Hand-over note: six-wheeled bomb disposal robot

I spent the day with a regional police bomb squad. Today a technician in a suit walks up to the bag or the car. They want a small six-wheeled robot to carry a camera and their disruptor there instead. With the neighbouring forces the need is 20 a year.

What they need:
- It rides in a van bay 1.0 m long, 0.7 m wide and 1.0 m high. Two people lift it in, so 60 kg at most with the disruptor on.
- It turns round in a corridor 1.2 m wide, crosses door sills of 60 mm, climbs ramps of 1 in 5 and keeps up 0.8 m/s on the flat.
- The disruptor is their own issue: recoilless, 2 kg, 30 mm barrel, fired electrically. The robot carries another 2 kg at the same place.
- It aims level at 1.0 m, for car windows, and down at a bag on a level floor. Going from the travel position to floor work takes no more than 15 s.
- It works two hours at an average of 180 W. Their vans charge at 24 V.
- It lives outdoors in rain and road spray.
- A stop button on the vehicle takes power from every drive and from the disruptor.
- Their fitters have a bench and hand tools. Wearing parts should come from any trade counter.

Money: 9,000 euros a unit for parts and shop hours, and no more than 2,000 euros for any one tool or mould.

Our side, for whoever picks this up: we have mills, lathes, printers, a press brake, welding, a spray booth and an electronics bench. Outside firms do castings, mouldings, forgings, formed plastics, laser and water-jet cutting, extrusions, springs, gears, plating, anodising and circuit boards.

## Design

**Turning in a corridor, on two motors**

The corridor decides the steering. Steered wheels on a base of 0.55 m with 35 degrees of lock turn about a point 0.55 / tan 35 = 0.79 m away, so the circle is over 1.5 m. I steer by skidding: the left wheels run against the right ones.

Bought 5 inch kart rims with 250 mm turf tyres suit the fitters. A 62-link chain of 12.7 mm pitch on 19-tooth sprockets sets the axles (62 - 19) / 2 x 12.7 = 273 mm apart, which leaves 23 mm between tyres. The track is 504 mm and the width over the tyres 634 mm.

For loads I take 56 kg with payload, or 549 N. In a turn on the spot the four end wheels scrub sideways. With two thirds of the weight and a friction of 0.8 they resist with 366 x 0.8 x 0.273 = 80 N m. Over the track that is 159 N a side, or 20 N m at the wheels. A ramp of 1 in 5 asks only 7 N m a side. So each side gets a 250 W right-angle gearmotor, used at 20 N m, with 40 at peak, and 75 rpm, which is 0.98 m/s.

Six hub motors are the alternative. But one wheel may be the only one that grips, so each would need the whole 40 N m. Six such units weigh 21 kg against 7 for two, and want six driver channels. Two motors on the middle axles, with a chain to each end axle, win on mass and money.

The axles are 20 mm C45. With the whole robot on one wheel, the moment at the sprocket's keyway is 549 N x 0.105 m = 58 N m, or 90 MPa, where C45 yields above 300. The outer 6004 bearing then carries 549 x 153 / 28 = 3.0 kN from the weight, under its static 5 kN. Full drive in reverse, at a front wheel, adds (1037 x 70 + 320 x 153) / 28 = 4.3 kN from chain and tread at right angles to that, 5.3 in all. That is too much, so the carriers must be redrawn for a larger bearing, such as the 6204 with 6.5 kN. The end carriers slide 7 mm in slots. That takes up 14 mm of chain, more than a pitch, before a link must come out. A jack screw sets each one from the side.

**One boom that works over the tail**

The tool must reach 1.0 m and the floor, yet lie within the van bay. A boom pivoted over the middle axle would need most of its length just to pass the tyres: a 495 mm one clears them by 97 mm. I put the pivot at the tail, 416 mm up and 150 mm behind the rear axle. The boom then lies forward over the cover for travel, at 15 degrees, and swings back to 200. The robot reverses up to low work. A turntable would add a drive that the vehicle's own turning makes unnecessary.

A linear actuator on a lever can't turn 185 degrees, because it passes a dead centre. So I use a worm drive. Tool and payload at 0.739 m ask 4 x 9.81 x 0.739 = 29 N m; with the arm's own weight I estimate 50. A 5 N m gearmotor, 1:1 spur gears and a 20:1 worm that passes 59 % give 5 x 20 x 0.59 = 59 N m at 18 degrees/s, or 55 after losses in spur gears and seals. That is a bare tenth over my estimate, so the arm's moment must be summed from weighed parts before release; above 55 it needs a stronger gearmotor. The full swing takes 10.3 s. A single-start worm on the same wheel would need 21 s and miss the 15. The price is that two starts don't hold by themselves, so the motor has a spring brake.

The boom is a 50 x 50 x 2 mm aluminium tube. At its first row of screw holes the drive's peak of 70 N m makes only 13 MPa. The inside decides the size: the tilt motor's 44.5 mm flange lies in a 46 mm bore, out of the weather and out of harm's way.

That motor turns the head through a 28:1 worm, 1.9 x 28 x 0.39 = 21 N m, rated at 16. Tool and payload ask 4 x 9.81 x 0.244 = 9.6; with the head's own weight I estimate 13. A tolerance ring in the worm wheel slips at 24 to 32 N m, so a knock on the barrel doesn't dent the bronze. Pan needs little: the disruptor's centre of mass lies 25 mm off the axis, 0.49 N m with the head on its side, plus about 0.2 of seal drag, against 1 N m. The other 2 kg ride on the clamp, 12 mm to the other side, and take 0.24 off. A bought crossed roller ring carries the head. Absolute sensors read the boom, and tilt and table past their slip rings.

**Keeping the nose down**

With the arm straight back, tool and payload lift the nose with 4 x 9.81 x 0.889 = 35 N m about the rear axle. So the 5 kg battery goes low in the nose, where it holds against that with 5 x 9.81 x 0.423 = 21 N m. I estimate that 38 N m remain on level ground. That is thin, so the controller must hold the wheels to 0.25 m/s and 20 N m in all while the boom is back, and stop them at 5 degrees nose up.

**Making twenty a year**

The body is a tub folded from 3 mm 5052 sheet, with a 2 mm hull on top. Both are laser cut, folded, welded and anodised, and need no tooling. Blocks and brackets that carry bearings are milled from 6061, shafts and carriers turned. Castings would need patterns for parts that still want every seat machined.

The cover is the piece that the tooling limit settles. An injection mould for a hood over 0.7 m long costs many times 2,000 euros. I have it vacuum formed in ABS over a simple tool, which asks for leaning walls and rounded edges. Worm sets come matched from a gear cutter; bearings, seals, chains, keys and sprockets are catalogue sizes.

**Wires, stop and firing**

The 24 V, 20 Ah battery feeds a 50 A fuse, an isolator and a contactor. The stop button opens the coils of contactor and relays, the brakes and the disruptor's supply. The firing lead has an isolated supply and a pair of its own. An arm relay and a fire relay each break both poles and short the pair while off. The arm's leads leave the cover through connectors with different pole counts, so none fits another's socket. One goes to the boom's own drive; the other four loop past the pivot and run inside the boom on a rail that slides in with the tilt drive. With the arm's plugs off, loops inside the bay let the cover lift 300 mm before its own leads are unplugged.

**Assembly and service**

Tub first, then the boom drive on the tail plate, axles, gearmotors and chains, hull, electronics, battery and cover, and last the arm, wheels and tool. Four screws free the cover, two the battery strap, one nut a wheel. The tool slides into its clamp from behind with the cap already on.

**Check against the brief**

- Van bay: met. 900 mm long, 634 wide, 0.86 m high with the boom at 15 degrees and the head level.
- 60 kg: to be weighed. A tally of the pieces, with the disruptor, comes to 54 kg, which leaves 6 for cables, grease and error. The model has no grips for the two who lift it; they must be added to the tub, out of the same 6 kg.
- Corridor of 1.2 m: met. Turning about the middle axles, the housing's corner sweeps a circle of 1.07 m.
- Sill of 60 mm: the belly clears 70 mm. The climb is to be tested, and only with the boom at 60 degrees or less.
- Ramp of 1 in 5: torque met; stability to be tested, with the boom forward.
- 0.8 m/s: met, 0.98, but not with the boom back.
- Disruptor and 2 kg: met by the tilt and pan drives on the figures above; open for the boom until the arm's moment is known.
- Level at 1.0 m: met, up to 1.15 m. Floor: met; with the boom right back the muzzle points 50 degrees down from about 0.28 m, or straight down from about 0.08. Straight astern there is no level shot between about 0.42 and 0.79 m; there the shot slants, or the head pans sideways.
- 15 s: met, 10.3 s.
- Two hours: met with a new battery, 480 Wh / 180 W = 2.7 h. Aged to 80 % it gives 2.1, and less in frost, so I need its cold capacity from the maker.
- 24 V charging: to be tested. There is a fused socket, but the van must hold a charger that suits this battery. So one comes with every robot: for 24 V LiFePO4, fed from the van's 24 V and limited to 5 A, as the socket bears 7. It needs a little over 4 hours for the 20 Ah.
- Rain and spray: to be tested. Lip seals, gaskets and drains are in place.
- Stop button: met in the circuit; to be proved on each robot before its wheels go on.
- Hand tools and trade parts: met for tyres, chains and axle bearings. The worm sets are made to order, and their bronze wheels wear, so there it is missed. A spare set of each comes with every robot, which adds to the price, so that a worn wheel doesn't wait for the gear cutter. Before release the squad must agree that this will do, or I must work both drives out anew round stock sets. The model still has the made-to-order sets.
- 9,000 euros: not costed. Two wheel motors, no turntable, folded sheet and bought wheels serve it; the spare worm sets and the charger, neither on the parts list yet, count against it. Tooling: not costed; the formed cover serves it. Quotes and shop hours must settle both sums.

The tyres are the only springs, which I accept at walking pace.

design.py (build123d, millimetres) builds the pieces and their assembly, and ends with product, the parts list, where each made piece names the folder of its shop programs. Its other words: bodies: what moves as one, the first standing still; joins: how the copies of a body hold; joints: a tree, each at 0 in the pose drawn; couples: gears, screws, belts and cables; rolls: how it runs on the floor; cables: drawn only; order: each copy with the way it comes from, and how far; show: about six seconds of the product at work; along: threaded on before the wire is fixed; yearly: how many are made in a year; spec: the ratings, loads, sizes and flows of such a product; drives: what moves each axis; tools: tool points with their payload; tolerances: datums, sizes and fits that matter, by piece. Part 1 of 5:

FILE: design.py
"""Six-wheeled bomb disposal robot: skid steer by open chains, one boom, a pan and tilt head with camera and water-jet disruptor."""
import functools
import math

from build123d import *


# The nose points to +x; the origin lies on the floor under the middle axles. Side -1 is the robot's right, +1 its left.
SIDES = (-1, 1)
PITCH = {3: 0.5, 4: 0.7, 5: 0.8, 6: 1.0, 8: 1.25, 14: 2.0}  # ISO 261, coarse
CLEAR = {3: 3.4, 4: 4.5, 5: 5.5, 6: 6.6, 8: 9.0}  # ISO 273, medium
KEYWAY = {3: (1.8, 1.4), 5: (3, 2.3), 6: (3.5, 2.8)}  # DIN 6885: depth in the shaft, depth in the hub
PRESS, TIGHT, SLIP = 0.01, 0.02, 0.04  # a shaft over a bearing's bore (k5), or a seat under a small bearing (M7); a bush or dowel over its hole; a shaft under a hub's bore
CLINCH = {3: (4.2, 6.3, 1.5), 4: (5.4, 7.9, 2), 5: (6.4, 8.7, 2), 6: (8.7, 11, 4)}  # self-clinching nuts: hole, body, height
LEAD_IN, D_PLAY = 0.5, 0.02  # a bore's chamfer; a broached D over its shaft

# Wheels
TYRE_D, TYRE_W, TYRE_WALL, TREAD, TREAD_SLOTS = 250, 130, 7, 3, 48
AXLE_Z = TYRE_D / 2
RIM_D, RIM_W, RIM_LIP, BEAD_D, BEAD_W, BEAD_GRIP = 140, 116, 4, 127, 14, 1  # ETRTO 5 inch bead seat
WELL_D, WELL_W, RIM_WALL, RIM_WEB, RIBS, RIB_T, RIM_HUMP = 98, 24, 3, 5, 8, 4, 1.2
HUB_D, HUB_IN, HUB_OUT = 38, 34, 10
VALVE_HOLE, VALVE_Z = 11.3, 25  # ETRTO V2.03

# Chains, ISO 606 08B-1
CHAIN_PITCH, CHAIN_ROLLER, CHAIN_PLATE, CHAIN_LINKS = 12.7, 8.51, 11.81, 62
SPROCKET_TEETH, SPROCKET_OD, SPROCKET_T, SPROCKET_L, SPROCKET_HUB = 19, 82.4, 7.2, 28, 36
SPROCKET_R = CHAIN_PITCH / 2 / math.sin(math.pi / SPROCKET_TEETH)
WHEELBASE = (CHAIN_LINKS - SPROCKET_TEETH) / 2 * CHAIN_PITCH
AXLE_X = (-WHEELBASE, 0, WHEELBASE)
WHEEL_TURN = (6.5, 12, 0.5)  # how each wheel stands, in sprocket teeth
CHAIN_TRAVEL = 7  # the end axles slide outward in slots, and take up more than a pitch of chain before a link comes out

# Axles; lengths run outward from the tub's wall
BEARINGS = {"6004": (20, 42, 12), "7200": (10, 30, 9), "6901": (12, 24, 6), "727": (7, 22, 7)}  # ISO 15
AXLE_D, SEAT_D, SEAT_W = BEARINGS["6004"]
CARRIER_D, CARRIER_SPIGOT, CARRIER_FLANGE, CARRIER_T, CARRIER_L, CARRIER_PCD, CARRIER_WAIST = 52, 48, 84, 6, 45, 70, 36
OUTER_BEARING_AT, SEAL_W, END_FLOAT = 25, 7, 0.2
TIE_D, TIE_THREAD, NUT_PLATE = 12, 13, (CARRIER_FLANGE, 67, 2)
JACK_LUG, JACK_TAB, JACK_AT, JACK_OUT, JACK_L = (20, 16, 12), 12, 56, 10, 55  # the lug's middle lies so far from its axle, the screw so far off the wall
COLLAR_D, SPROCKET_AT, SPACER_D, SPACER_BORE, SPACER_L = 25, 49, 28, 20.2, 45
HUB_AT = SPROCKET_AT + SPROCKET_L + SPACER_L
WHEEL_AT, WASHER_AT = HUB_AT + HUB_IN, HUB_AT + HUB_IN + HUB_OUT
AXLE_THREAD, AXLE_END, IDLE_STUB, DRIVE_STUB, DRIVE_KEY_AT = 14, 191, 8, 70, -42
WASHER_D, WASHER_T = 30, 5
KEY, SHORT_KEY, LONG_KEY = 6, 25, 32
CLIP_GROOVE, CLIP_SLOT, CLIP_T = 19, 1.3, 1.2  # DIN 471, 20 mm
GEARBOX_W, GEARBOX_H, MOTOR_D, MOTOR_RING, MOTOR_END, BRUSH_AT, BRAKE_AT = 78, 82, 72, 88, 250, 184, 214

# Tub
TUB_HALF, TUB_T, TUB_R, TUB_FLOOR, TUB_TOP, TUB_FLANGE = 96, 3, 4, 70, 200, 130
TUB_TAIL, TUB_NOSE, TUB_SILL = -328, 325, 150
CLIP_AT, BEARING_GAP = -TUB_T - CLIP_SLOT - 0.1, OUTER_BEARING_AT + TUB_T - SEAT_W
REAR_FLANGE, FRONT_FLANGE = (-282, -228), -48
CROSS_WALL_X, GASKET_HALF, GASKET_W, GASKET_T, GASKET_SQUEEZE = (46, 314), 96, 10, 6, 2
TAIL_X, TAIL_T, TAIL_SHOULDER, TAIL_TOP, TAIL_TOP_HALF = -322, 8, 170, 232, 52
HULL_SCREW_X, HULL_SCREW_Y = (-250, -30, 150, 295), 119

# Hull
HULL_T, HULL_R, HULL_HALF, HULL_TAIL, HULL_NOSE, UPSTAND_Z, ARCH_Z = 2, 3, 160, -344, 351, 240, 268
FLOOR_PATH = ((HULL_TAIL, 322), (HULL_TAIL, 272), (-268, TUB_TOP), (-232, TUB_TOP), (-186, ARCH_Z), (-96, ARCH_Z), (-48, TUB_TOP), (322, TUB_TOP),
              (HULL_NOSE, 226), (HULL_NOSE, UPSTAND_Z))
FLOOR_Z, ROOF_Z = TUB_TOP + HULL_T, ARCH_Z + HULL_T
SIDE_TOP = ((121, UPSTAND_Z), (-135, 334))  # under the cover
PANEL_HOLE, SOCKET_HOLE, TOOL_HOLE, ELBOW_HOLE, DRAIN_HOLE = 22.3, 16.2, 12.2, 10.2, 12
GLANDS = {12: dict(hole=12.2, flats=15, height=21, nut=(18, 5)), 8: dict(hole=8.2, flats=11, height=16, nut=(11, 4))}  # by their threads
ISOLATOR_AT, CHARGE_AT, DRAIN_AT = (HULL_TAIL, 94, 298), (-275, HULL_HALF, 288), (HULL_SCREW_X[0], 0, FLOOR_Z)
WORK_LAMP_AT, TAIL_CAMERA_AT = (HULL_TAIL, 58, 298), (HULL_TAIL, 134, 290)  # the robot reverses up to its work
GLAND_X, GLAND_Y = -26, (22, 51, 80)  # a motor's brake lead and its two wires
MOTOR_GLANDS = [(GLAND_X, side * y) for side in SIDES for y in GLAND_Y]
AERIAL_X, AERIAL_Y, AERIAL_Z, AERIAL_L, BRACKET_W, BRACKET_T, BRACKET_H, BRACKET_SCREW = -254, -186, 312, 270, 44, 2, 34, 14
AERIAL_ELBOW = (AERIAL_X, -HULL_HALF, 252)

# Cover: the sloping lines are a height at x = 0 and a fall for each millimetre toward the nose
COVER_T, COVER_R, COVER_DRAFT, COVER_HALF, SKIRT_HALF = 3, 6, 3, 163, 167
DECK_Z, DECK_FALL, SHOULDER_Z, SHOULDER_FALL, FACET_FALL, LEDGE = 361, 0.07, 335, 0.11, 0.46, 13
BONNET_X, BONNET_ANGLE, NOSE_TAPER, BONNET_FACET = 226, 25, 0.14, 0.24
COVER_NOSE, NOSE_Z, NOSE_LEAN, COVER_TAIL, TAIL_Z, TAIL_LEAN = 359, 280, 4, -353, 313, 22
PARTING = ((-400, 311), (-135, 323), (186, TUB_TOP), (318, TUB_TOP), (355, 232), (400, 232))
COVER_TRIM = ((-358, 172), (BONNET_X, 177), (368, 156))
WELLS, WELL_L, WELL_BACK, POST_Y, POST_D, POST_THREAD = ((-149, 356), (159, 322)), 22, 124, 141, 14, 12  # screw wells: x and floor
CORNER_X, CORNER_Y, CORNER_Z, STUB_AERIAL = -288, 118, 336, (-318, -138)
STOP_AT, STOP_COLLAR = (-313, 141), 32  # upright on the left tail corner, its head above the deck and clear of the wheels
HATCH_X, HATCH_HALF, HATCH_DEEP = (-300, -72), 96, 1.2
LAMP_Y, LAMP_Z, SOCKET_Y, SOCKET_Z = 122, 256, {"boom": 0, "tilt": 54, "head": 78, "tool": 101}, 342
LAMP_L, NOSE_CAMERA_L, TAIL_CAMERA_L = 22, 36, 20  # behind their panels
NOSE_HALF = HULL_HALF - NOSE_TAPER * (HULL_NOSE - BONNET_X)
RIM_SEAL, RIM_PRESS, WELD_GAP = (14, 6), 1.2, 0.35
WELL_SEAL, WELL_SEAL_SET = (14, 5, 1.2), 1  # a rubber washer under each cover screw, and its thickness once squeezed

# Battery and electronics
BATTERY, BATTERY_X, PAD, PAD_PITCH, PAD_SQUEEZE, STRAP_W, STRAP_T = (180, 165, 138), HULL_SCREW_X[2], (20, 155, 8), 120, 2.6, 40, 2
BATTERY_Z = TUB_FLOOR + TUB_T + PAD[2] - PAD_SQUEEZE
BATTERY_LOOP, LOOP_PITCH = (130, 20, 16), 96
TRAY, TRAY_X, TRAY_T, MOUNT_H, MOUNT_STUD, MOUNT_PITCH = (200, 252), -141, 2, 15, 10, (56, 236)
TRAY_WINDOW, DRIVER_WINDOW, TRAY_Z = (72, 84), (50, 60), ROOF_Z + MOUNT_H + TRAY_T
BOARD, BOARD_T, BOARD_AT, BOARD_PITCH, STANDOFF_D, STANDOFF_H = (190, 110), 1.6, (0, -54), (91, 51), 4.2, 8
BOARD_HOLES = [(a * BOARD_PITCH[0], b * BOARD_PITCH[1]) for a in (-1, 0, 1) for b in (-1, 0, 1) if a or b]
BOARD_PLUGS = {"boom": (-82, -37), "tilt": (-82, -13), "head": (-82, 14), "tool": (-82, 41), "video": (52, 25), "tail": (50, 14), "radio": (16, 47), "wheel driver": (34, 47), "contactor": (52, 47), "stop": (70, 46),
               "left wheel": (86, 32), "right wheel": (86, 14), "nose": (86, -14), "supply": (86, -34)}
# Bought boxes: length, width, height, and where they stand on the tray or the floor
DRIVER, DRIVER_AT = (76, 70, 36), (48, 62)
RADIO, RADIO_AT = (66, 44, 20), (-52, 84)
VIDEO, VIDEO_AT = (56, 34, 16), (-52, 34)
CONTACTOR, CONTACTOR_AT = (48, 40, 46), (18, 46)
FUSE, FUSE_AT = (66, 26, 24), (18, -43)
EAR, EAR_T = 12, 3

# Boom; the drive's x and z run from the pivot
PIVOT_X, PIVOT_Z, BOOM_ANGLE, BOOM_RANGE, BOOM_L, BOOM_W, BOOM_WALL = -423, 416, 23, (15, 200), 495, 50, 2
CHEEK_IN, CHEEK_T, CHEEK_R, CHEEK_FRONT, CHEEK_SCREW_Z, FAR_CHEEK_TOP = 31, 10, 48, -361, (155, 186, 217), -42
CHEEK_OUT = CHEEK_IN + CHEEK_T
CHEEK_WINDOWS = (((26, -112), (22, -78), 38), ((59, -206), (50, -194), 28))  # they lighten the tail: middle, one end and width
BUFFER_D, SPACER_ROD, OVERTRAVEL, BUFFER_REACH = 20, 12, 3, (50, 44)
HOUSING_X, HOUSING_Z, HOUSING_Y, HOUSING_T, HOUSING_LAP, LAP_PLAY = (-77, 53), (-144, 73), -185, 1.5, 13, 0.6
HOUSING_RIM = HOUSING_Y + HOUSING_T + GASKET_T - GASKET_SQUEEZE
HOUSING_SCREW_IN, HOUSING_SCREW_Z = 11, (-114, -12)
HOUSING_SCREWS = [(x, z) for x in (HOUSING_X[0] + HOUSING_SCREW_IN, HOUSING_X[1] - HOUSING_SCREW_IN) for z in HOUSING_SCREW_Z]
BAR_END, BAR_WEB, BAR_SCREW, HOUSING_GASKET_W, HOUSING_DRAIN = (14, 12, 22), 4, 17, 6, (-12, -60, 3)
LAMP_LEAD, LAMP_GASKET, LAMP_SQUEEZE = (-18, 8), 1, 0.2
HOUSING_SOCKET, TAIL_LAMP, TAIL_LAMP_AT, TAIL_LAMP_PITCH = (-52, -118), (65, 115, 20), (9, -107), 80
CASE_Y, CASE_W, CASE_X, CASE_H, CASE_R, CASE_BORE = -CHEEK_OUT - HOUSING_T, 47, (-70, 48), 96, 24, 88
CASE_SPIGOT, SPIGOT_L, CASE_PCD, PIVOT_SEAL, LID_T = 46, 8, 76, 35, 2
BOOM_WORM = dict(module=2, teeth=40, starts=2, centres=50, face=18, length=36)  # 20:1, lead angle 11.3 degrees; the motor's brake holds it
WHEEL_HUB, BOOM_WHEEL_HUB, WHEEL_WEB, WHEEL_SHIM, WORM_NECK, WORM_TOP = 34, 36, (64, 7), (26, 1), 14.4, 69
CASE_FAR, WORM_Y, PIVOT_INNER, PIVOT_END = CASE_Y - CASE_W, CASE_Y - 28, CASE_Y - 3, 49
CASE_FLOOR = PIVOT_INNER - SEAT_W
WHEEL_Y = CASE_FLOOR - WHEEL_SHIM[1] - WHEEL_HUB  # where the wheel's hub meets the collar
PIVOT_OUTER = WHEEL_Y - 2 - SEAT_W
SPUR_MODULE, SPUR_TEETH, SPUR_FACE, SPUR_HUB, SPUR_HUB_L, SPUR_BORE, SPUR_Z, SPUR_KEY = 1.5, 30, 8, 20, 7, 10, 54, (3, 12)
SPUR_CENTRES, SPUR_BACKLASH, WORM_BACKLASH = SPUR_MODULE * SPUR_TEETH, 0.15, 0.1
SHIM_T, SHIM_BORE, SUNK_HEAD, MOTOR_SHAFT_L, WORM_CAP = 0.5, 22, 9, 22, (40, 38, 3)
WORM_SEATS = (SHIM_T + BEARINGS["7200"][2] - CASE_H / 2, 34)
PLATE_SPIGOT, WORM_SEAL, SEAL_SHOULDER = CASE_H / 2 - WORM_SEATS[1] - BEARINGS["7200"][2], 22, 18
PIVOT_SHIM_BORE, PIVOT_FLOAT = 30, 0.1
PLATE_T, PLATE_PITCH, MOTOR_PCD, MOTOR_BOSS, CAP_D, CAP_T, CAP_PILOT, CAP_PITCH = 5, (30, 28), 32, 25, 50, 4, 3, (56, 84)
MAGNET_H, MAGNET_STUD, SENSOR_GAP, SENSOR_PILOT, SENSOR_PITCH, SENSOR_T = 8, 12, 1.5, (14, 1), 30, 3
SENSOR_OFF = MAGNET_H + SENSOR_GAP + SENSOR_PILOT[1]  # from the magnet holder's seat to the sensor's
CAP_L = CASE_FAR - PIVOT_OUTER + SENSOR_OFF
ROOT_SHOULDER, ROOT_END, ROOT_BORE, ROOT_CABLE, ROOT_SCREWS = 50, 104, 34, (33, 28), [(x, z) for x in (66, 88) for z in (-16, 16)]
TONGUE, TONGUE_R = BOOM_W - 2 * BOOM_WALL - 0.3, 1.5  # the tube is drawn, to EN 754-8; each pair of tongues is milled 0.3 under the inside of its own tube
BOOM_GROMMET, LOOM_HOLE, LOOM_BORE, BUSH_SLIT = 290, 25, 19, 1
RAIL_SCREW_X, RAIL_PITCH, RAIL_LOBE_Z = 176, 90, 13
RAIL_X, RAIL_W, RAIL_T, RAIL_TIES, RAIL_FOOT, FOOT_SCREW_Y = 140, 14, 2, (150, 200), (10, 17), -9
RAIL_Y, RAIL_Z = BOOM_WALL + CLINCH[4][2] - BOOM_W / 2, BOOM_WALL + 0.5 + (RAIL_W - BOOM_W) / 2

# Tilt drive; u runs along the worm and w across it, from the tilt axis
TILT_WORM = dict(module=1.5, teeth=28, starts=1, centres=30, face=14, length=26)  # 28:1, lead angle 4.8 degrees; the motor's brake holds it
TILT_LEAN, TILT_SEATS, TILT_NECK, TILT_MOTOR_U, TILT_MOTOR_PITCH = 12, (-24, 24), 9, -100, 37
TIP_SHOULDER, TIP_FRONT, TIP_TOP, TIP_HUMP, TIP_SCREWS = -58, 44, 45, 34, [(x, z) for x in (-68, -88) for z in (-14, 14)]
TONGUE_POCKET = ((-86, -62), 20, 1)  # lightens it
TIP_SLOTS, TIP_LID, TIP_LID_SCREWS = (((-42, 32), 32, 7), ((-22, 25), 27, 18.5), ((-25, 19.5), 20, 31)), (-56, 46), (-49, 39)
PLUG_THREAD, PLUG_PITCH, PLUG_DEEP, PLUG_D, PLUG_H, PLUG_GAP = 24, 1.5, 9.5, 26, 4, 0.5
TILT_HUB, TILT_WHEEL_HUB, TILT_HUB_BORE, TILT_COLLAR, TILT_SHOULDER, TILT_KEY = 26, 35, 15, 18, (15, 2), (5, 22)
TILT_RING, HUB_FLANGE, HUB_LAND = (25, 27, 20), (32, 2), 2  # the slip ring between hub and worm wheel
MOTOR_PLUG, PLUG_SUNK, PLUG_BARB = (7, 13, 14), 7, 0.6  # Micro-Fit 3.0, 8 poles
TILT_SQUARE, TILT_SPACER_BORE, TILT_THREAD, SLEEVE_D, SLEEVE_L = 9, 12.1, 13, 12, 22
D_SHAFT, D_FLAT = 6, 0.5  # the shafts of the tilt and pan motors
SENSOR_ARM, SENSOR_ARM_W, SENSOR_ARM_SCREWS = (TIP_SHOULDER, -38, 22), 24, ((-51, -7), (-51, 7))  # foot, step and end; clear of the fork's sweep

# Head; x and z run from the tilt axis
HEAD_ANGLE, TILT_RANGE, PAN_RANGE = 7, (-30, 150), (-205, 135)  # the tilt's range runs from square to the boom; the pan's takes in straight ahead and straight astern
FORK_IN, FORK_T, FORK_W, FORK_SCREWS = 26, 6, 48, ((-14, 84), (14, 84))
BODY_Z, DECK_UNDER, BODY_TOP, BODY_X, DECK_R, BODY_POCKET, BODY_LID_T, BODY_LID_SCREWS = 68, 98, 114, (-37, 86), 39, (-20, 79, 35), 2, ((-28, 0), (60, -21.5), (60, 21.5))
PAN_BEARING, PAN_ROLLERS, PAN_PCD_IN, PAN_PCD_OUT, PAN_SEAT = (20, 70, 12), (41.5, 4.8), 28, 57, 104  # crossed roller ring RU42UU, sealed on both sides
FORK_TOP, DECK_BOSS_R, DECK_BOSS_BLEND = 95, FORK_IN + FORK_T, 11  # a boss under the deck closes the bearing's threads, and seats on the fork
PAN_SCREWS, PAN_MOTOR_Z, PAN_SCREW_Z = [(x, y) for x in (-8, 25) for y in (-9, 9)], 94, 97
PAN_HUB, PAN_HUB_SEAT, PAN_RING_W, PAN_BOSS, BODY_HOLLOW = 12, 13.5, 4.5, 10, (40, 110)
PAN_SENSOR, PAN_SENSOR_Z, PAN_MAGNET, PAN_LEAD = (34, 21, 4.5), 99, (19.6, 16, 4), (3.5, 101)  # it reads the table, past the slip ring
STOP_PIN, STOP_PIN_R, STOP_PIN_SUNK = (6, 30), 50, (12, 9)  # one stands in the deck, one in the table's back; they meet 3 degrees past each end of the range
JUNCTION, JUNCTION_AT, JUNCTION_WALL, JUNCTION_LID, JUNCTION_GLAND_Z = (52, 50, 35), (51, 72.5), 2, 7, 16  # on the pan body's far flank; its own y points down
JUNCTION_POSTS, JUNCTION_FEET, JUNCTION_LEAD, LEAD_HOLE = ((21, -20), (-21, 20)), ((-10, -16), (10, -16)), (0, -16), (6, 10)
TERMINAL_ROWS, TERMINAL_PITCH, TERMINAL_WAYS = ((4, -5), (4, 8)), 3.5, 7
TABLE_Z, TABLE, TABLE_SPIGOT = PAN_SEAT + PAN_BEARING[2] + 1, (62, 48, 12), PAN_BEARING[2]
UPRIGHT_T, DISC_R, DISC_Z, CLAMP_X, CLAMP_L, CLAMP_Z, CLAMP_TONGUE, CLAMP_TOP = 6, 41, 155, 12, 38, 222, 16, 270
TABLE_SCREWS = [(x, TABLE_Z + TABLE[2] / 2) for x in (-20, 20)]
CLAMP_SCREWS, CLAMP_PITCH, CLAMP_GAP = [(CLAMP_X + x, CLAMP_Z - CLAMP_TONGUE / 2) for x in (-10, 10)], (24, 46), 1
BARREL_Z, BARREL_D, BARREL_X, BREECH_D, BREECH_X, BREECH_CAP = 244, 30, (-72, 168), 78, -160, 26
CAMERA, CAMERA_AT, CAMERA_ANGLE, CAMERA_SCREWS = (92, TABLE[1], 46), (20, 162), 13, ((8, -12), (8, 12))
FIRING_ELBOW, LASER_PITCH = (-16, 150), 28
CAMERA_LOOP = (96, 56)  # the camera lead's slack, which winds on the head as it pans: how far out it hangs, and down to what height
LEAD_SOCKET, SENSOR_SOCKET_TURN = (8, 7), 140  # M8 sockets to IEC 61076-2-104

LOW = (Align.CENTER, Align.CENTER, Align.MIN)
HIGH = (Align.CENTER, Align.CENTER, Align.MAX)
UP, DOWN, AHEAD, BACK, LEFT, RIGHT = (0, 0, 1), (0, 0, -1), (1, 0, 0), (-1, 0, 0), (0, 1, 0), (0, -1, 0)


# ---------------------------------------------------------------- sketching and hole making

def tan(degrees):
    return math.tan(math.radians(degrees))


def turned(x, z, degrees):
    """A point of a side view, swung up about its origin."""
    return tuple(Vector(x, z).rotate(Axis.Z, degrees))[:2]


def ring(diameter, count, start=0):
    return [turned(diameter / 2, 0, start + 360 * k / count) for k in range(count)]


def grid(pitch, centre=(0, 0)):
    return [(centre[0] + a * pitch[0] / 2, centre[1] + b * pitch[1] / 2) for a in SIDES for b in SIDES]


def at(point, out, x_dir=None):
    """A place on a face, with z pointing out of the metal."""
    return Location(Plane(point, x_dir=x_dir, z_dir=out))


def side_view(y):
    """The sketch plane at y that has x to the right and z up; it extrudes toward -y."""
    return Plane.XZ.offset(-y)


def on_side(points, y, side):
    return [at((x, y, z), (0, side, 0)) for x, z in points]


def outline(corners):
    """A polygon; a corner's third number rounds it."""
    with BuildSketch() as sketch:
        Polygon(*[corner[:2] for corner in corners], align=None)
        for corner in corners:
            if len(corner) > 2:
                fillet(sketch.vertices().sort_by_distance(corner[:2])[0], corner[2])
    return sketch.sketch


def folded(path, thickness, radius):
    """The section of a folded sheet, which lies to the left of the path."""
    ways = [(Vector(b) - Vector(a)).normalized() for a, b in zip(path, path[1:])]
    near, far = [], []
    for point, before, after in zip(path, [ways[0], *ways], [*ways, ways[-1]]):
        mitre = (before + after).rotate(Axis.Z, 90) * (thickness / (1 + before.dot(after)))
        turn = before.cross(after).Z
        radii = [(), ()] if abs(turn) < 1e-9 else [(radius + thickness,), (radius,)][::1 if turn > 0 else -1]
        near.append((*point, *radii[0]))
        far.append((point[0] + mitre.X, point[1] + mitre.Y, *radii[1]))
    return outline(near + far[::-1])


def section(corners):
    """The half section (radius, z) of a round piece, ready to revolve about z."""
    return Plane.XZ * outline(corners)


def stepped(start, steps, edge=LEAD_IN):
    """The outside (radius, z) of a shaft from (diameter, end) steps, each outer corner chamfered unless a third number says otherwise."""
    points, sizes = [], [0, *[step[0] for step in steps], 0]
    for k, (d, end, *own) in enumerate(steps):
        low, high = [min(own[0] if own else edge, max(d - other, 0) / 4 if d - other > 0.5 else 0) for other in (sizes[k], sizes[k + 2])]
        points += [(d / 2 - low, start), (d / 2, start + low), (d / 2, end - high), (d / 2 - high, end)]
        start = end
    return list(dict.fromkeys(points))


def shaft(start, steps, edge=LEAD_IN):
    return [(0, start), *stepped(start, steps, edge), (0, steps[-1][1])]


def bore(diameter, depth, lead_in=0):
    Cylinder(diameter / 2, depth, align=HIGH, mode=Mode.SUBTRACT)
    if lead_in:
        Cone(diameter / 2, diameter / 2 + lead_in, lead_in, align=HIGH, mode=Mode.SUBTRACT)


def tapped(size, depth):
    """A blind thread, with its tapping hole two pitches deeper."""
    bore(size, depth)
    bore(tap_drill(size), depth + 2 * PITCH[size])


def tap_drill(size):
    return {8: 6.8}.get(size, size - PITCH[size])


def shaft_keyway(diameter, width, length, z, tight=0):
    with BuildSketch(Plane((diameter / 2 - KEYWAY[width][0], 0, z), x_dir=UP, z_dir=AHEAD)) as slot:
        SlotOverall(length, width - tight)
    return slot.sketch


def hub_keyway(diameter, width, length):
    Box(diameter / 2 + KEYWAY[width][1], width, 2 * length, align=(Align.MIN, Align.CENTER, Align.CENTER), mode=Mode.SUBTRACT)


def d_section(diameter, flat):
    """A round with a flat on its +x side."""
    with BuildSketch() as sketch:
        Circle(diameter / 2)
        with Locations((diameter - flat, 0)):
            Rectangle(diameter, diameter, mode=Mode.SUBTRACT)
    return sketch.sketch


def gear_outline(module, teeth, backlash, addendum=1, dedendum=1.25):
    """Involute teeth of 20 degrees, one of them on +x."""
    pitch, pressure = module * teeth / 2, math.radians(20)
    base, tip, root = pitch * math.cos(pressure), pitch + addendum * module, pitch - dedendum * module

    def flank(radius, middle, way):
        roll = math.acos(min(base / radius, 1))
        half = math.pi / 2 / teeth - backlash / 2 / pitch + math.tan(pressure) - pressure - math.tan(roll) + roll
        return turned(radius, 0, middle + way * math.degrees(half))

    step, edges = 360 / teeth, []
    for middle in [k * step for k in range(teeth)]:
        edges += [Edge.make_three_point_arc(*[flank(r, middle, -1) for r in (root, pitch, tip)]),
                  Edge.make_line(flank(tip, middle, -1), flank(tip, middle, 1)),
                  Edge.make_three_point_arc(*[flank(r, middle, 1) for r in (tip, pitch, root)]),
                  Edge.make_line(flank(root, middle, 1), flank(root, middle + step, -1))]
    return Face(Wire(edges))


def worm_sizes(module, teeth, starts, centres, **_):
    """Pitch radius of the wheel, pitch radius of the worm, and the worm's lead."""
    wheel = module * teeth / 2
    return wheel, centres - wheel, math.pi * module * starts


def wheel_teeth(pair):
    """The toothed rim of a worm wheel, whose tips and roots wrap round the worm."""
    (wheel, worm, lead), module, face = worm_sizes(**pair), pair["module"], pair["face"]
    twist = math.degrees(face * lead / (2 * math.pi * worm) / wheel)
    start = Pos(0, 0, -face / 2) * Rot(0, 0, -twist / 2) * gear_outline(module, pair["teeth"], WORM_BACKLASH, 1.4, 1.3)
    with BuildPart() as roots:
        Cylinder(wheel + module, face)
        Torus(pair["centres"], worm + 1.2 * module, mode=Mode.SUBTRACT)
    with BuildPart() as rim:
        add(Solid.extrude_linear_with_rotation(start, (0, 0, 0), (0, 0, face), twist))
        Torus(pair["centres"], worm - module, mode=Mode.SUBTRACT)  # the throat
        add(roots.part)
    return rim.part


def worm_grooves(pair):
    """The turns of the right-handed grooves, with 20 degree flanks; one crosses +x at z = 0."""
    _, pitch, lead = worm_sizes(**pair)
    root, past, step = pitch - 1.25 * pair["module"], pitch + 1.2 * pair["module"], lead / pair["starts"]
    gap = [(r, way * (step / 4 + (r - pitch) * tan(20))) for r, way in ((root, -1), (past, -1), (past, 1), (root, 1))]
    with BuildPart() as turn:
        sweep(section(gap), Edge.make_helix(lead, lead, pitch), is_frenet=True)
    count = math.ceil(pair["length"] / 2 / step + 0.5)
    return [Pos(0, 0, k * step) * turn.part for k in range(1 - count - pair["starts"], count)]


# ---------------------------------------------------------------- wheels and axles

def valve_seat():
    """Where the valve stands on the dish's cone, with z along the valve."""
    foot, head = Vector(WELL_D / 2, 0, WELL_W / 2), Vector(BEAD_D / 2, 0, RIM_W / 2 - RIM_LIP - BEAD_W - 2)
    along = (head - foot).normalized()
    return at(foot + along * ((VALVE_Z - foot.Z) / along.Z), (-along.Z, 0, along.X), along)


def rim_barrel(way):
    """The tyre's side of the barrel, from the well over the safety hump and the bead seat to one lip."""
    lip, seat = RIM_W / 2 - RIM_LIP, BEAD_D / 2
    hump = [(seat, lip - BEAD_W - 2), (seat + RIM_HUMP, lip - BEAD_W - 0.8), (seat + RIM_HUMP, lip - BEAD_W + 0.5), (seat, lip - BEAD_W + 2)]
    return [(r, way * z) for r, z in ((WELL_D / 2, WELL_W / 2), *hump, (seat, lip), (RIM_D / 2 - 1, lip), (RIM_D / 2, lip + 1), (RIM_D / 2, RIM_W / 2 - 1), (RIM_D / 2 - 1, RIM_W / 2))]


def rim_dish(way):
    """The inside of one half, from the mouth down to the web and up the hub."""
    web, seat = -RIM_WEB + way * RIM_WEB / 2, BEAD_D / 2 - RIM_WALL
    return [(seat + 3, way * RIM_W / 2), (seat + 0.6, way * (RIM_W / 2 - 5)), (seat, way * (RIM_W / 2 - RIM_LIP - BEAD_W - 0.7), 5), (WELL_D / 2 - RIM_WALL, way * (WELL_W / 2 + 1.3), 1.5),
            (WELL_D / 2 - RIM_WALL - 0.6, web, 1.5 if way < 0 else 3), (HUB_D / 2 + 0.8, web, 3)]


def rim_rib():
    """One rib along +x, drafted on both faces."""
    with BuildPart() as rib:
        with BuildSketch(Plane.YZ.offset(HUB_D / 2 - 2)):
            with Locations((0, -RIM_WEB)):
                Trapezoid(RIB_T + 1, RIM_WEB + HUB_OUT - 2, 88, align=(Align.CENTER, Align.MIN))
        extrude(amount=(WELL_D - HUB_D) / 2 - RIM_WALL / 2 + 2)
    return rib.part


def make_rim():
    """A die-cast kart wheel, as sold."""
    rib = rim_rib()
    with BuildPart() as rim:
        hub = [(HUB_D / 2, HUB_OUT), (AXLE_D / 2 + 1, HUB_OUT), (AXLE_D / 2, HUB_OUT - 1), (AXLE_D / 2, 1 - HUB_IN), (AXLE_D / 2 + 1, -HUB_IN), (HUB_D / 2, -HUB_IN)]
        revolve(section(rim_barrel(1) + rim_dish(1) + hub + rim_dish(-1)[::-1] + rim_barrel(-1)[::-1]), Axis.Z)
        with PolarLocations(0, RIBS, 180 / RIBS):
            add(rib)
        hub_keyway(AXLE_D, KEY, HUB_IN)
        with Locations(valve_seat() * Pos(0, 0, RIM_WALL + 3)):
            bore(VALVE_HOLE, RIM_WALL + 5)
    return rim.part


def make_tyre():
    crown, half, bead, lip = TYRE_D / 2, TYRE_W / 2, (BEAD_D - BEAD_GRIP) / 2, RIM_W / 2 - RIM_LIP
    with BuildPart() as tyre:
        with BuildSketch(Plane.XZ):
            with BuildLine():
                Polyline((crown - TYRE_WALL - 1, 0), (crown, 0), (crown, 26))
                ThreePointArc((crown, 26), (crown - 9, half - 13), (crown - 33, half))
                ThreePointArc((crown - 33, half), (bead + 17, half - 2.5), (RIM_D / 2 + 1, lip + 3))
                Polyline((RIM_D / 2 + 1, lip + 3), (RIM_D / 2 + 0.5, lip), (bead, lip), (bead, lip - BEAD_W + 2), (RIM_D / 2, lip - BEAD_W + 2))
                ThreePointArc((RIM_D / 2, lip - BEAD_W + 2), (crown - 30, half - TYRE_WALL), (crown - TYRE_WALL - 1, 26))
                Line((crown - TYRE_WALL - 1, 26), (crown - TYRE_WALL - 1, 0))
            make_face()
            with Locations((crown, 7), (crown, 21), (crown - 1, 35)):
                Rectangle(2 * TREAD, 3, mode=Mode.SUBTRACT)  # grooves round the tread
            mirror(about=Plane.XZ)
        revolve(axis=Axis.Z)
        with BuildPart(mode=Mode.PRIVATE) as slots:
            for way in SIDES:
                extrude(section([(crown - TREAD - 0.5, way * 38), (crown - 9, way * (half - 17)), (crown - 19, way * (half - 4)), (crown - 19, way * half), (crown, way * half), (crown, way * 38)]), 2, both=True)
        with PolarLocations(0, TREAD_SLOTS, 180 / TREAD_SLOTS):
            add(slots.part, mode=Mode.SUBTRACT)
    return tyre.part


def make_valve():
    hole, wall = VALVE_HOLE / 2, RIM_WALL + 0.2
    with BuildPart() as valve:
        revolve(section([(0, -4), (7, -4), (7.5, -0.7), (hole, -0.7), (hole, wall), (6.5, wall + 1), (4, 15), (3.8, 22), (4.6, 22), (4.6, 31), (0, 31)]), Axis.Z)
    return valve.part


def axle_profile(stub):
    return shaft(-stub, [(AXLE_D - SLIP, CLIP_AT), (CLIP_GROOVE, CLIP_AT + CLIP_SLOT, 0), (AXLE_D + PRESS, OUTER_BEARING_AT + SEAT_W, 0), (COLLAR_D, SPROCKET_AT, 1),
                         (AXLE_D - SLIP, WASHER_AT - 2), (AXLE_THREAD - 3, WASHER_AT + 2), (AXLE_THREAD, AXLE_END, 1.5)])


def axle(stub, keys):
    with BuildPart() as part:
        revolve(section(axle_profile(stub)), Axis.Z)
        for length, z in [(SHORT_KEY, SPROCKET_AT + SPROCKET_L / 2), (LONG_KEY, (HUB_AT + WASHER_AT) / 2), *keys]:
            extrude(shaft_keyway(AXLE_D, KEY, length, z), KEY, mode=Mode.SUBTRACT)
    return part.part


def make_end_axle():
    return axle(IDLE_STUB, [])


def make_drive_axle():
    return axle(DRIVE_STUB, [(LONG_KEY, DRIVE_KEY_AT)])


CARRIER_SCREWS, TIE_SCREWS = ring(CARRIER_PCD, 4, 45), ring(CARRIER_PCD, 2)


def tie_slots():
    """The tie rods stay in the tub; each carrier slides under their screws by itself."""
    with BuildSketch() as slots:
        with Locations(*TIE_SCREWS):
            SlotCenterToCenter(CHAIN_TRAVEL, CLEAR[6], rotation=90)
    return slots.sketch


def make_carrier():
    """The bearings' outer rings slide in, H7, and the waist between them locates the axle."""
    seat, waist, floor = SEAT_D / 2, CARRIER_WAIST / 2, SEAT_W - TUB_T + END_FLOAT
    inside = [(seat + 1, CARRIER_L), (seat, CARRIER_L - 1), (seat, OUTER_BEARING_AT), (waist, OUTER_BEARING_AT), (waist, floor), (seat, floor), (seat, LEAD_IN - TUB_T), (seat + LEAD_IN, -TUB_T)]
    with BuildPart() as carrier:
        revolve(section(stepped(-TUB_T, [(CARRIER_SPIGOT - 0.3, 0), (CARRIER_FLANGE, CARRIER_T), (CARRIER_D, CARRIER_L)]) + inside), Axis.Z)
        with Locations(*[(x, y, CARRIER_T) for x, y in CARRIER_SCREWS]):
            bore(CLEAR[6], CARRIER_T)
        extrude(tie_slots(), CARRIER_T, mode=Mode.SUBTRACT)
    return carrier.part


def make_nut_plate():
    """Slides inside the tub with an end carrier and covers its slots, so that a chain is set from outside."""
    with BuildPart() as plate:
        with BuildSketch():
            RectangleRounded(*NUT_PLATE[:2], 16)
            Circle(CARRIER_SPIGOT / 2 + 0.5, mode=Mode.SUBTRACT)
            with Locations(*CARRIER_SCREWS):
                Circle(CLINCH[6][0] / 2, mode=Mode.SUBTRACT)
            add(tie_slots(), mode=Mode.SUBTRACT)
        extrude(amount=-NUT_PLATE[2])
    return plate.part


def make_jack_lug():
    """Its tab stands in the tub's wall, at y = 0. Its screw pushes an end carrier outward, and stays to prop it against the chain's pull."""
    length, height, thickness = JACK_LUG
    with BuildPart() as lug:
        with BuildSketch():
            add(outline([(-length / 2, 0), (length / 2, 0), (length / 2, height, 2), (-length / 2, height, 2)]))
            Rectangle(JACK_TAB, TUB_T, align=(Align.CENTER, Align.MAX))
        extrude(amount=thickness / 2, both=True)
        with Locations(at((length / 2, JACK_OUT, 0), AHEAD)):
            bore(6, length)
    return lug.part


def pillar(diameter, length, size, depth):
    with BuildPart() as part:
        revolve(section(shaft(0, [(diameter, length)])), Axis.Z)
        with Locations(at((0, 0, length), UP), at((0, 0, 0), DOWN)):
            tapped(size, depth)
    return part.part


def make_tie_rod():
    """Two of them join the carriers of an end axle across the tub, and take the wheels' overhang off its walls."""
    return pillar(TIE_D, 2 * (TUB_HALF - TUB_T - NUT_PLATE[2]), 6, TIE_THREAD)


def bush(outside, inside, length):
    with BuildPart() as part:
        Cylinder(outside / 2, length, align=LOW)
        Cylinder(inside / 2, length, align=LOW, mode=Mode.SUBTRACT)
    return part.part


def make_wheel_spacer():
    return bush(SPACER_D, SPACER_BORE, SPACER_L)


def make_wheel_washer():
    return bush(WASHER_D, AXLE_THREAD + 1, WASHER_T)


def make_bearing_spacer():
    """Between the inner rings: the second bearing is pressed home against it."""
    return bush(COLLAR_D, SPACER_BORE, BEARING_GAP)


def sprocket(rows):
    seat, tip = 0.505 * CHAIN_ROLLER, SPROCKET_OD / 2
    with BuildSketch() as teeth:
        Circle(tip)
        with PolarLocations(SPROCKET_R, SPROCKET_TEETH):
            Circle(seat, mode=Mode.SUBTRACT)
            Polygon((-1.6, -4), (4, -6.2), (4, 6.2), (-1.6, 4), align=None, mode=Mode.SUBTRACT)
    with BuildPart() as part:
        Cylinder(SPROCKET_HUB / 2, SPROCKET_L, align=LOW)
        for z in rows:
            extrude(Pos(0, 0, z) * teeth.sketch, SPROCKET_T)
        Cylinder(AXLE_D / 2, SPROCKET_L, align=LOW, mode=Mode.SUBTRACT)
        hub_keyway(AXLE_D, KEY, SPROCKET_L)
    return part.part


def make_sprocket():
    return sprocket([0])


def make_double_sprocket():
    return sprocket([0, SPROCKET_L - SPROCKET_T])


def make_chain():
    """A closed loop round a sprocket at the origin and one a wheelbase along x."""
    run, wrap, pins = WHEELBASE / CHAIN_PITCH, SPROCKET_TEETH / 2, []
    for k in range(CHAIN_LINKS // 2):
        pins.append(Vector(k * CHAIN_PITCH, SPROCKET_R) if k < run else Vector(WHEELBASE, 0) + Vector(0, SPROCKET_R).rotate(Axis.Z, -180 * (k - run) / wrap))
    pins += [Vector(WHEELBASE, 0) - pin for pin in pins]
    links = [Location((a + b) / 2, (0, 0, math.degrees(math.atan2(b.Y - a.Y, b.X - a.X)))) for a, b in zip(pins, pins[1:] + pins[:1])]
    with BuildPart() as chain:
        for plates, z in ((links[::2], 3.9), (links[1::2], 5.7)):
            with BuildSketch(Plane.XY.offset(z), Plane.XY.offset(-z - 1.6)):
                with Locations(*plates):
                    SlotCenterToCenter(CHAIN_PITCH, CHAIN_PLATE)
            extrude(amount=1.6)
        with Locations(*pins):
            Cylinder(CHAIN_ROLLER / 2, 7.8)
            Cylinder(2.2, 17)
    return chain.part


# A right-angle gearmotor with a hollow shaft along z
def make_drive_gearbox():
    axis = at((0, 0, -GEARBOX_W / 2), AHEAD)
    with BuildPart() as gearbox:
        with BuildSketch():
            RectangleRounded(GEARBOX_H, GEARBOX_H, 10)
        extrude(amount=-GEARBOX_W)
        with Locations(axis * Pos(0, 0, GEARBOX_H / 2)):
            Cylinder(MOTOR_D / 2 - 3, MOTOR_RING - GEARBOX_H / 2, align=LOW)  # planetary stage
        with Locations(axis * Pos(0, 0, MOTOR_RING)):
            Cylinder(MOTOR_D / 2 + 0.5, 22, align=HIGH)  # motor flange
        bore(30.2, GEARBOX_W)
        bore(CARRIER_SPIGOT + 2, 4)
        with Locations((0, 0, -GEARBOX_W / 2)):
            Cylinder(20.1, 20.1, mode=Mode.SUBTRACT)
        with Locations(*CARRIER_SCREWS):
            bore(6, 14)
    return gearbox.part


def make_drive_motor():
    with BuildPart() as motor:
        with Locations(at((0, 0, -GEARBOX_W / 2), AHEAD)):
            add(Solid.revolve(section(shaft(MOTOR_RING, [(MOTOR_D, MOTOR_END - 46), (MOTOR_D - 6, MOTOR_END - 16), (44, MOTOR_END)], 1.5)).face(), 360, Axis.Z))  # can, brake, encoder
            with Locations(*[at((x, y, BRUSH_AT), (x, y, 0)) for x, y in ring(MOTOR_D, 4, 45)]):
                Cylinder(6, 4)  # brush caps
    return motor.part


def make_brake_lever():
    """Stands on the brake, behind the hull's arch; thrown over, it lets a dead robot be rolled."""
    with BuildPart() as lever:
        with BuildSketch(Plane.XZ):
            add(outline([(-6, 0), (6, 0), (4, 30, 3), (-4, 30, 3)]))
        extrude(amount=3, both=True)
    return lever.part


def make_drive_hollow_shaft():
    with BuildPart() as hollow:
        with Locations((0, 0, -5)):
            Cylinder(15, GEARBOX_W - 5, align=HIGH)
        with Locations((0, 0, -GEARBOX_W / 2)):
            Cylinder(20, 20)
        bore(AXLE_D, GEARBOX_W)
        hub_keyway(AXLE_D, KEY, GEARBOX_W)
    return hollow.part


# ---------------------------------------------------------------- tub and hull

TIES = [(end * (WHEELBASE + CHAIN_TRAVEL / 2), AXLE_Z + way * CARRIER_PCD / 2) for end in SIDES for way in SIDES]


def make_tub():
    half = [(TUB_HALF, TUB_FLOOR), (TUB_HALF, TUB_TOP - TUB_T), (TUB_FLANGE, TUB_TOP - TUB_T)]
    under = TUB_TOP - TUB_T - TUB_R - 4
    with BuildPart() as tub:
        extrude(Plane.YZ.offset(TUB_TAIL) * folded([(-y, z) for y, z in half[::-1]] + half, TUB_T, TUB_R), TUB_NOSE - TUB_TAIL, dir=AHEAD)
        motor_window = [(REAR_FLANGE[1], TUB_TOP + 1), (REAR_FLANGE[1], under, 5), (REAR_FLANGE[1] + 20, TUB_SILL, 8), (FRONT_FLANGE - 14, TUB_SILL, 8), (FRONT_FLANGE, under, 5), (FRONT_FLANGE, TUB_TOP + 1)]
        tail_slope = [(TUB_TAIL, TAIL_SHOULDER + 4), (REAR_FLANGE[0], under, 3), (REAR_FLANGE[0], TUB_TOP + 1), (TUB_TAIL, TUB_TOP + 1)]
        for cut in (motor_window, tail_slope):
            extrude(Plane.XZ * outline(cut), TUB_FLANGE, both=True, mode=Mode.SUBTRACT)
        with BuildSketch(Plane.XZ):
            with Locations(*[(way * (WHEELBASE + CHAIN_TRAVEL / 2), AXLE_Z) for way in SIDES]):
                SlotCenterToCenter(CHAIN_TRAVEL, CARRIER_SPIGOT)
                with Locations(*CARRIER_SCREWS):
                    SlotCenterToCenter(CHAIN_TRAVEL, CLEAR[6])
            with Locations(*TIES):
                Circle(CLEAR[6] / 2)
            with Locations(*[(way * (WHEELBASE - JACK_AT), AXLE_Z) for way in SIDES]):
                Rectangle(JACK_TAB + WELD_GAP, JACK_LUG[2] + WELD_GAP)
        extrude(amount=TUB_HALF, both=True, mode=Mode.SUBTRACT)
        for side in SIDES:
            with Locations(at((0, side * TUB_HALF, AXLE_Z), (0, side, 0))):
                bore(CARRIER_SPIGOT, TUB_T)
                with Locations(*CARRIER_SCREWS):
                    bore(CLEAR[6], TUB_T)
            with Locations(*[(x, side * HULL_SCREW_Y, TUB_TOP) for x in HULL_SCREW_X]):
                bore(CLINCH[5][0], TUB_T)
        with Locations(*[(x, 0, TUB_FLOOR + TUB_T) for x in (TAIL_X + 30, CROSS_WALL_X[0] - 14, CROSS_WALL_X[1] - 14)]):
            bore(8, TUB_T)  # drains
    return tub.part


def inside_tub(top):
    """A plate's corners across the tub, from its top right round the bottom to its top left."""
    y, z = TUB_HALF - TUB_T, TUB_FLOOR + TUB_T
    return [(-y, top), (-y, z, TUB_R + 0.5), (y, z, TUB_R + 0.5), (y, top)]


def make_cross_wall():
    with BuildPart() as wall:
        extrude(Plane.YZ * outline(inside_tub(TUB_TOP - GASKET_T + GASKET_SQUEEZE)), HULL_T, dir=AHEAD)
    return wall.part


def make_hull_gasket():
    """Stuck under the hull; the cross walls and the tub's upper bends press into it and keep spray from the battery. What seeps in at screws leaves by the drains."""
    length = CROSS_WALL_X[1] - CROSS_WALL_X[0]
    with BuildPart() as gasket:
        with BuildSketch():
            Rectangle(length + GASKET_W, 2 * GASKET_HALF)
            RectangleRounded(length - GASKET_W, 2 * (GASKET_HALF - GASKET_W), 3, mode=Mode.SUBTRACT)
        extrude(amount=-GASKET_T)
    return gasket.part


CHEEK_SCREWS = [(side * (CHEEK_IN + CHEEK_T / 2), z) for side in SIDES for z in CHEEK_SCREW_Z]


def make_tail_plate():
    with BuildPart() as plate:
        extrude(Plane.YZ * outline(inside_tub(TAIL_SHOULDER) + [(TAIL_TOP_HALF, TAIL_TOP, 10), (-TAIL_TOP_HALF, TAIL_TOP, 10)]), TAIL_T, dir=AHEAD)
        with Locations(*[at((TAIL_T, y, z), AHEAD) for y, z in CHEEK_SCREWS]):
            bore(CLEAR[6], TAIL_T)
    return plate.part


def ears(size, centre, across=False):
    """The two fixing holes of a bought box."""
    return [(centre[0] + (not across) * way * (size[0] + EAR) / 2, centre[1] + across * way * (size[0] + EAR) / 2) for way in SIDES]


POST_FEET = [(x, side * POST_Y, z) for (x, _), z in zip(WELLS, (ROOF_Z, FLOOR_Z)) for side in SIDES]
FLOOR_SCREWS = ears(CONTACTOR, CONTACTOR_AT, True) + ears(FUSE, FUSE_AT, True)
TRAY_SCREWS = ears(DRIVER, DRIVER_AT, True) + ears(RADIO, RADIO_AT) + ears(VIDEO, VIDEO_AT)


def make_floor():
    half = HULL_HALF - HULL_T
    with BuildPart() as floor:
        extrude(Plane.XZ * folded(FLOOR_PATH, HULL_T, HULL_R), half, both=True)
        for side in SIDES:
            taper = [(BONNET_X - WELD_GAP / NOSE_TAPER, half), (HULL_NOSE + 1, NOSE_HALF - HULL_T - NOSE_TAPER - WELD_GAP), (HULL_NOSE + 1, half)]
            extrude(outline([(x, side * y) for x, y in taper]), ARCH_Z, dir=UP, mode=Mode.SUBTRACT)
        with BuildSketch(Plane.XY.offset(FLOOR_Z)):
            with Locations((BATTERY_X, 0)):
                RectangleRounded(BATTERY[0] + 2, BATTERY[1] + 2, 3)
        extrude(amount=-HULL_T, mode=Mode.SUBTRACT)
        with Locations(*[(x, side * HULL_SCREW_Y, FLOOR_Z) for x in HULL_SCREW_X for side in SIDES], *POST_FEET):
            bore(CLEAR[5], HULL_T)
        with Locations(*[(x, y, FLOOR_Z) for x, y in FLOOR_SCREWS], *[(x, y, ROOF_Z) for x, y in grid(MOUNT_PITCH, (TRAY_X, 0))]):
            bore(CLINCH[4][0], HULL_T)
        with Locations(*[(x, y, FLOOR_Z) for x, y in MOTOR_GLANDS]):
            bore(GLANDS[12]["hole"], HULL_T)
        with Locations(DRAIN_AT):
            bore(DRAIN_HOLE, HULL_T)
        with Locations(*[at(place, BACK) for place in (ISOLATOR_AT, WORK_LAMP_AT, TAIL_CAMERA_AT)]):
            bore(PANEL_HOLE, HULL_T)
    return floor.part


BRACKET_SCREWS = [(AERIAL_X + way * BRACKET_SCREW, AERIAL_Z - BRACKET_H + 10) for way in SIDES]


def hull_plan(side, tail):
    return [(tail, side * HULL_HALF), (BONNET_X, side * HULL_HALF), (HULL_NOSE, side * NOSE_HALF)]

def hull_side(side, holes=()):
    """It is bent in with the cover, and runs on under it to the floor's nose lip."""
    outer, inner = HULL_R + HULL_T, HULL_R
    edge = [(*corner, r) for corner, r in zip(FLOOR_PATH[1:-1], (outer, outer, outer, inner, inner, outer, outer, outer))]
    with BuildPart() as plate:
        extrude(folded(hull_plan(side, HULL_TAIL)[::-side], HULL_T, HULL_R), DECK_Z, dir=UP)
        extrude(Plane.XZ * outline([FLOOR_PATH[0], *edge, FLOOR_PATH[-1], *SIDE_TOP]), HULL_HALF + 1, both=True, mode=Mode.INTERSECT)
        for points, diameter in holes:
            with Locations(*on_side(points, side * HULL_HALF, side)):
                bore(diameter, HULL_T)
    return plate.part


def make_right_side():
    return hull_side(-1, [(BRACKET_SCREWS, CLINCH[4][0]), ([AERIAL_ELBOW[::2]], ELBOW_HOLE)])


def make_left_side():
    return hull_side(1, [([CHARGE_AT[::2]], SOCKET_HOLE)])


def make_cover_seal():
    """Stuck all round the hull, just inside the cover's rim, with its ends bonded. The bay breathes and drains through the battery's well."""
    plan, hood = outline(hull_plan(-1, HULL_TAIL) + hull_plan(1, HULL_TAIL)[::-1]), faceted(SKIRT, CORNERS, COVER_T - RIM_PRESS)
    with BuildPart() as seal:
        with BuildSketch():
            offset(plan, RIM_SEAL[0])
            add(plan, mode=Mode.SUBTRACT)
        extrude(amount=DECK_Z)
        with BuildSketch(Plane.XZ):
            Polygon(*[(x, z + 1) for x, z in PARTING], *[(x, z + 1 + RIM_SEAL[1]) for x, z in PARTING[::-1]], align=None)
        extrude(amount=2 * HULL_HALF, both=True, mode=Mode.INTERSECT)
        add(hood, mode=Mode.INTERSECT)  # the cover wipes its lip down; it is drawn as a plain band
    return seal.part


def make_aerial_bracket():
    """The origin is the upper corner that lies on the hull."""
    reach = -AERIAL_Y - HULL_HALF
    with BuildPart() as bracket:
        extrude(Plane.YZ * folded([(0, -BRACKET_H), (0, 0), (-reach - 13, 0)], BRACKET_T, BRACKET_T), BRACKET_W / 2, both=True)
        with Locations((0, -reach, 0)):
            bore(ELBOW_HOLE, BRACKET_T)
        with Locations(*on_side([(x - AERIAL_X, z - AERIAL_Z) for x, z in BRACKET_SCREWS], 0, 1)):
            bore(CLEAR[4], BRACKET_T)
    return bracket.part


def make_rear_post():
    return pillar(POST_D, WELLS[0][1] - COVER_T - ROOF_Z, 5, POST_THREAD)


def make_front_post():
    return pillar(POST_D, WELLS[1][1] - COVER_T - FLOOR_Z, 5, POST_THREAD)


def make_battery_pad():
    with BuildPart() as pad:
        Box(*PAD, align=LOW)
    return pad.part


def make_battery_strap():
    high, wall = BATTERY_Z + BATTERY[2] - FLOOR_Z, BATTERY[1] / 2 + 3
    half = [(wall, high), (wall + high, 0), (HULL_SCREW_Y + 10, 0)]
    with BuildPart() as strap:
        extrude(Plane.YZ * folded([(-y, z) for y, z in half[::-1]] + half, STRAP_T, STRAP_T), STRAP_W / 2, both=True)
        with Locations(*[(0, side * HULL_SCREW_Y, STRAP_T) for side in SIDES]):
            bore(CLEAR[5], STRAP_T)
    return strap.part


def make_tray():
    with BuildPart() as tray:
        with BuildSketch():
            RectangleRounded(*TRAY, 6)
            with Locations(*[(BOARD_AT[0] + way * BOARD_PITCH[0] / 2, BOARD_AT[1]) for way in SIDES]):
                RectangleRounded(*TRAY_WINDOW, 8, mode=Mode.SUBTRACT)  # air under the board
            with Locations(DRIVER_AT):
                RectangleRounded(*DRIVER_WINDOW, 8, mode=Mode.SUBTRACT)
        extrude(amount=-TRAY_T)
        for points, diameter in ((grid(MOUNT_PITCH), CLEAR[4]), (TRAY_SCREWS, CLINCH[4][0]), ([(BOARD_AT[0] + x, BOARD_AT[1] + y) for x, y in BOARD_HOLES], STANDOFF_D)):
            with Locations(*points):
                bore(diameter, TRAY_T)
    return tray.part


def make_controller_board():
    with BuildPart() as board:
        with BuildSketch():
            Rectangle(*BOARD)
            with Locations(*BOARD_HOLES):
                Circle(1.6, mode=Mode.SUBTRACT)
        extrude(amount=BOARD_T)
    return board.part


# ---------------------------------------------------------------- cover

def both_sides(point, normal):
    return tuple(((point[0], side * point[1], point[2]), (normal[0], side * normal[1], normal[2])) for side in SIDES)


def cover_ends(proud):
    bonnet = ((BONNET_X - 6 * proud, 0, DECK_Z - DECK_FALL * BONNET_X), (tan(BONNET_ANGLE), 0, 1))
    return bonnet, ((COVER_NOSE + proud, 0, NOSE_Z), (1, 0, tan(NOSE_LEAN))), ((COVER_TAIL - proud, 0, TAIL_Z), (-1, 0, tan(TAIL_LEAN)))


def cover_walls(half, drop):
    return (*both_sides((0, half, SHOULDER_Z - drop), (0, 1, tan(COVER_DRAFT))), *both_sides((BONNET_X, half, SHOULDER_Z - SHOULDER_FALL * BONNET_X - drop), (NOSE_TAPER, 1, tan(COVER_DRAFT))))


def recess(x0, x1, y, z, side):
    return ((0, 0, z), DOWN), ((x0, 0, z), (-1, 0, -tan(10))), ((x1, 0, z), (1, 0, -tan(10))), ((0, side * y, z), (0, -side, -tan(10)))


# Facets as a point and an outward normal
CROWN = (((0, 0, DECK_Z), (DECK_FALL, 0, 1)), *cover_ends(0), *cover_walls(COVER_HALF, 0), *both_sides((0, COVER_HALF, SHOULDER_Z), (SHOULDER_FALL, FACET_FALL, 1)),
         *both_sides((BONNET_X, COVER_HALF, SHOULDER_Z - SHOULDER_FALL * BONNET_X), (BONNET_FACET, 0.5, 1)))
SKIRT = (((0, 0, SHOULDER_Z - LEDGE + 5), (SHOULDER_FALL, 0, 1)), *cover_ends(1), *cover_walls(SKIRT_HALF, LEDGE + 5), *both_sides((0, COVER_HALF, SHOULDER_Z - LEDGE), (SHOULDER_FALL, 0.9, 1)))
SCREW_WELLS = tuple(recess(x - WELL_L / 2, x + WELL_L / 2, WELL_BACK, z, side) for x, z in WELLS for side in SIDES)
CORNERS = tuple(recess(COVER_TAIL - 60, CORNER_X, CORNER_Y, CORNER_Z, side) for side in SIDES)
NOSE_PLACES = [at((COVER_NOSE + 1 + (NOSE_Z - LAMP_Z) * tan(NOSE_LEAN), y, LAMP_Z), SKIRT[2][1]) for y in (-LAMP_Y, LAMP_Y, 0)]
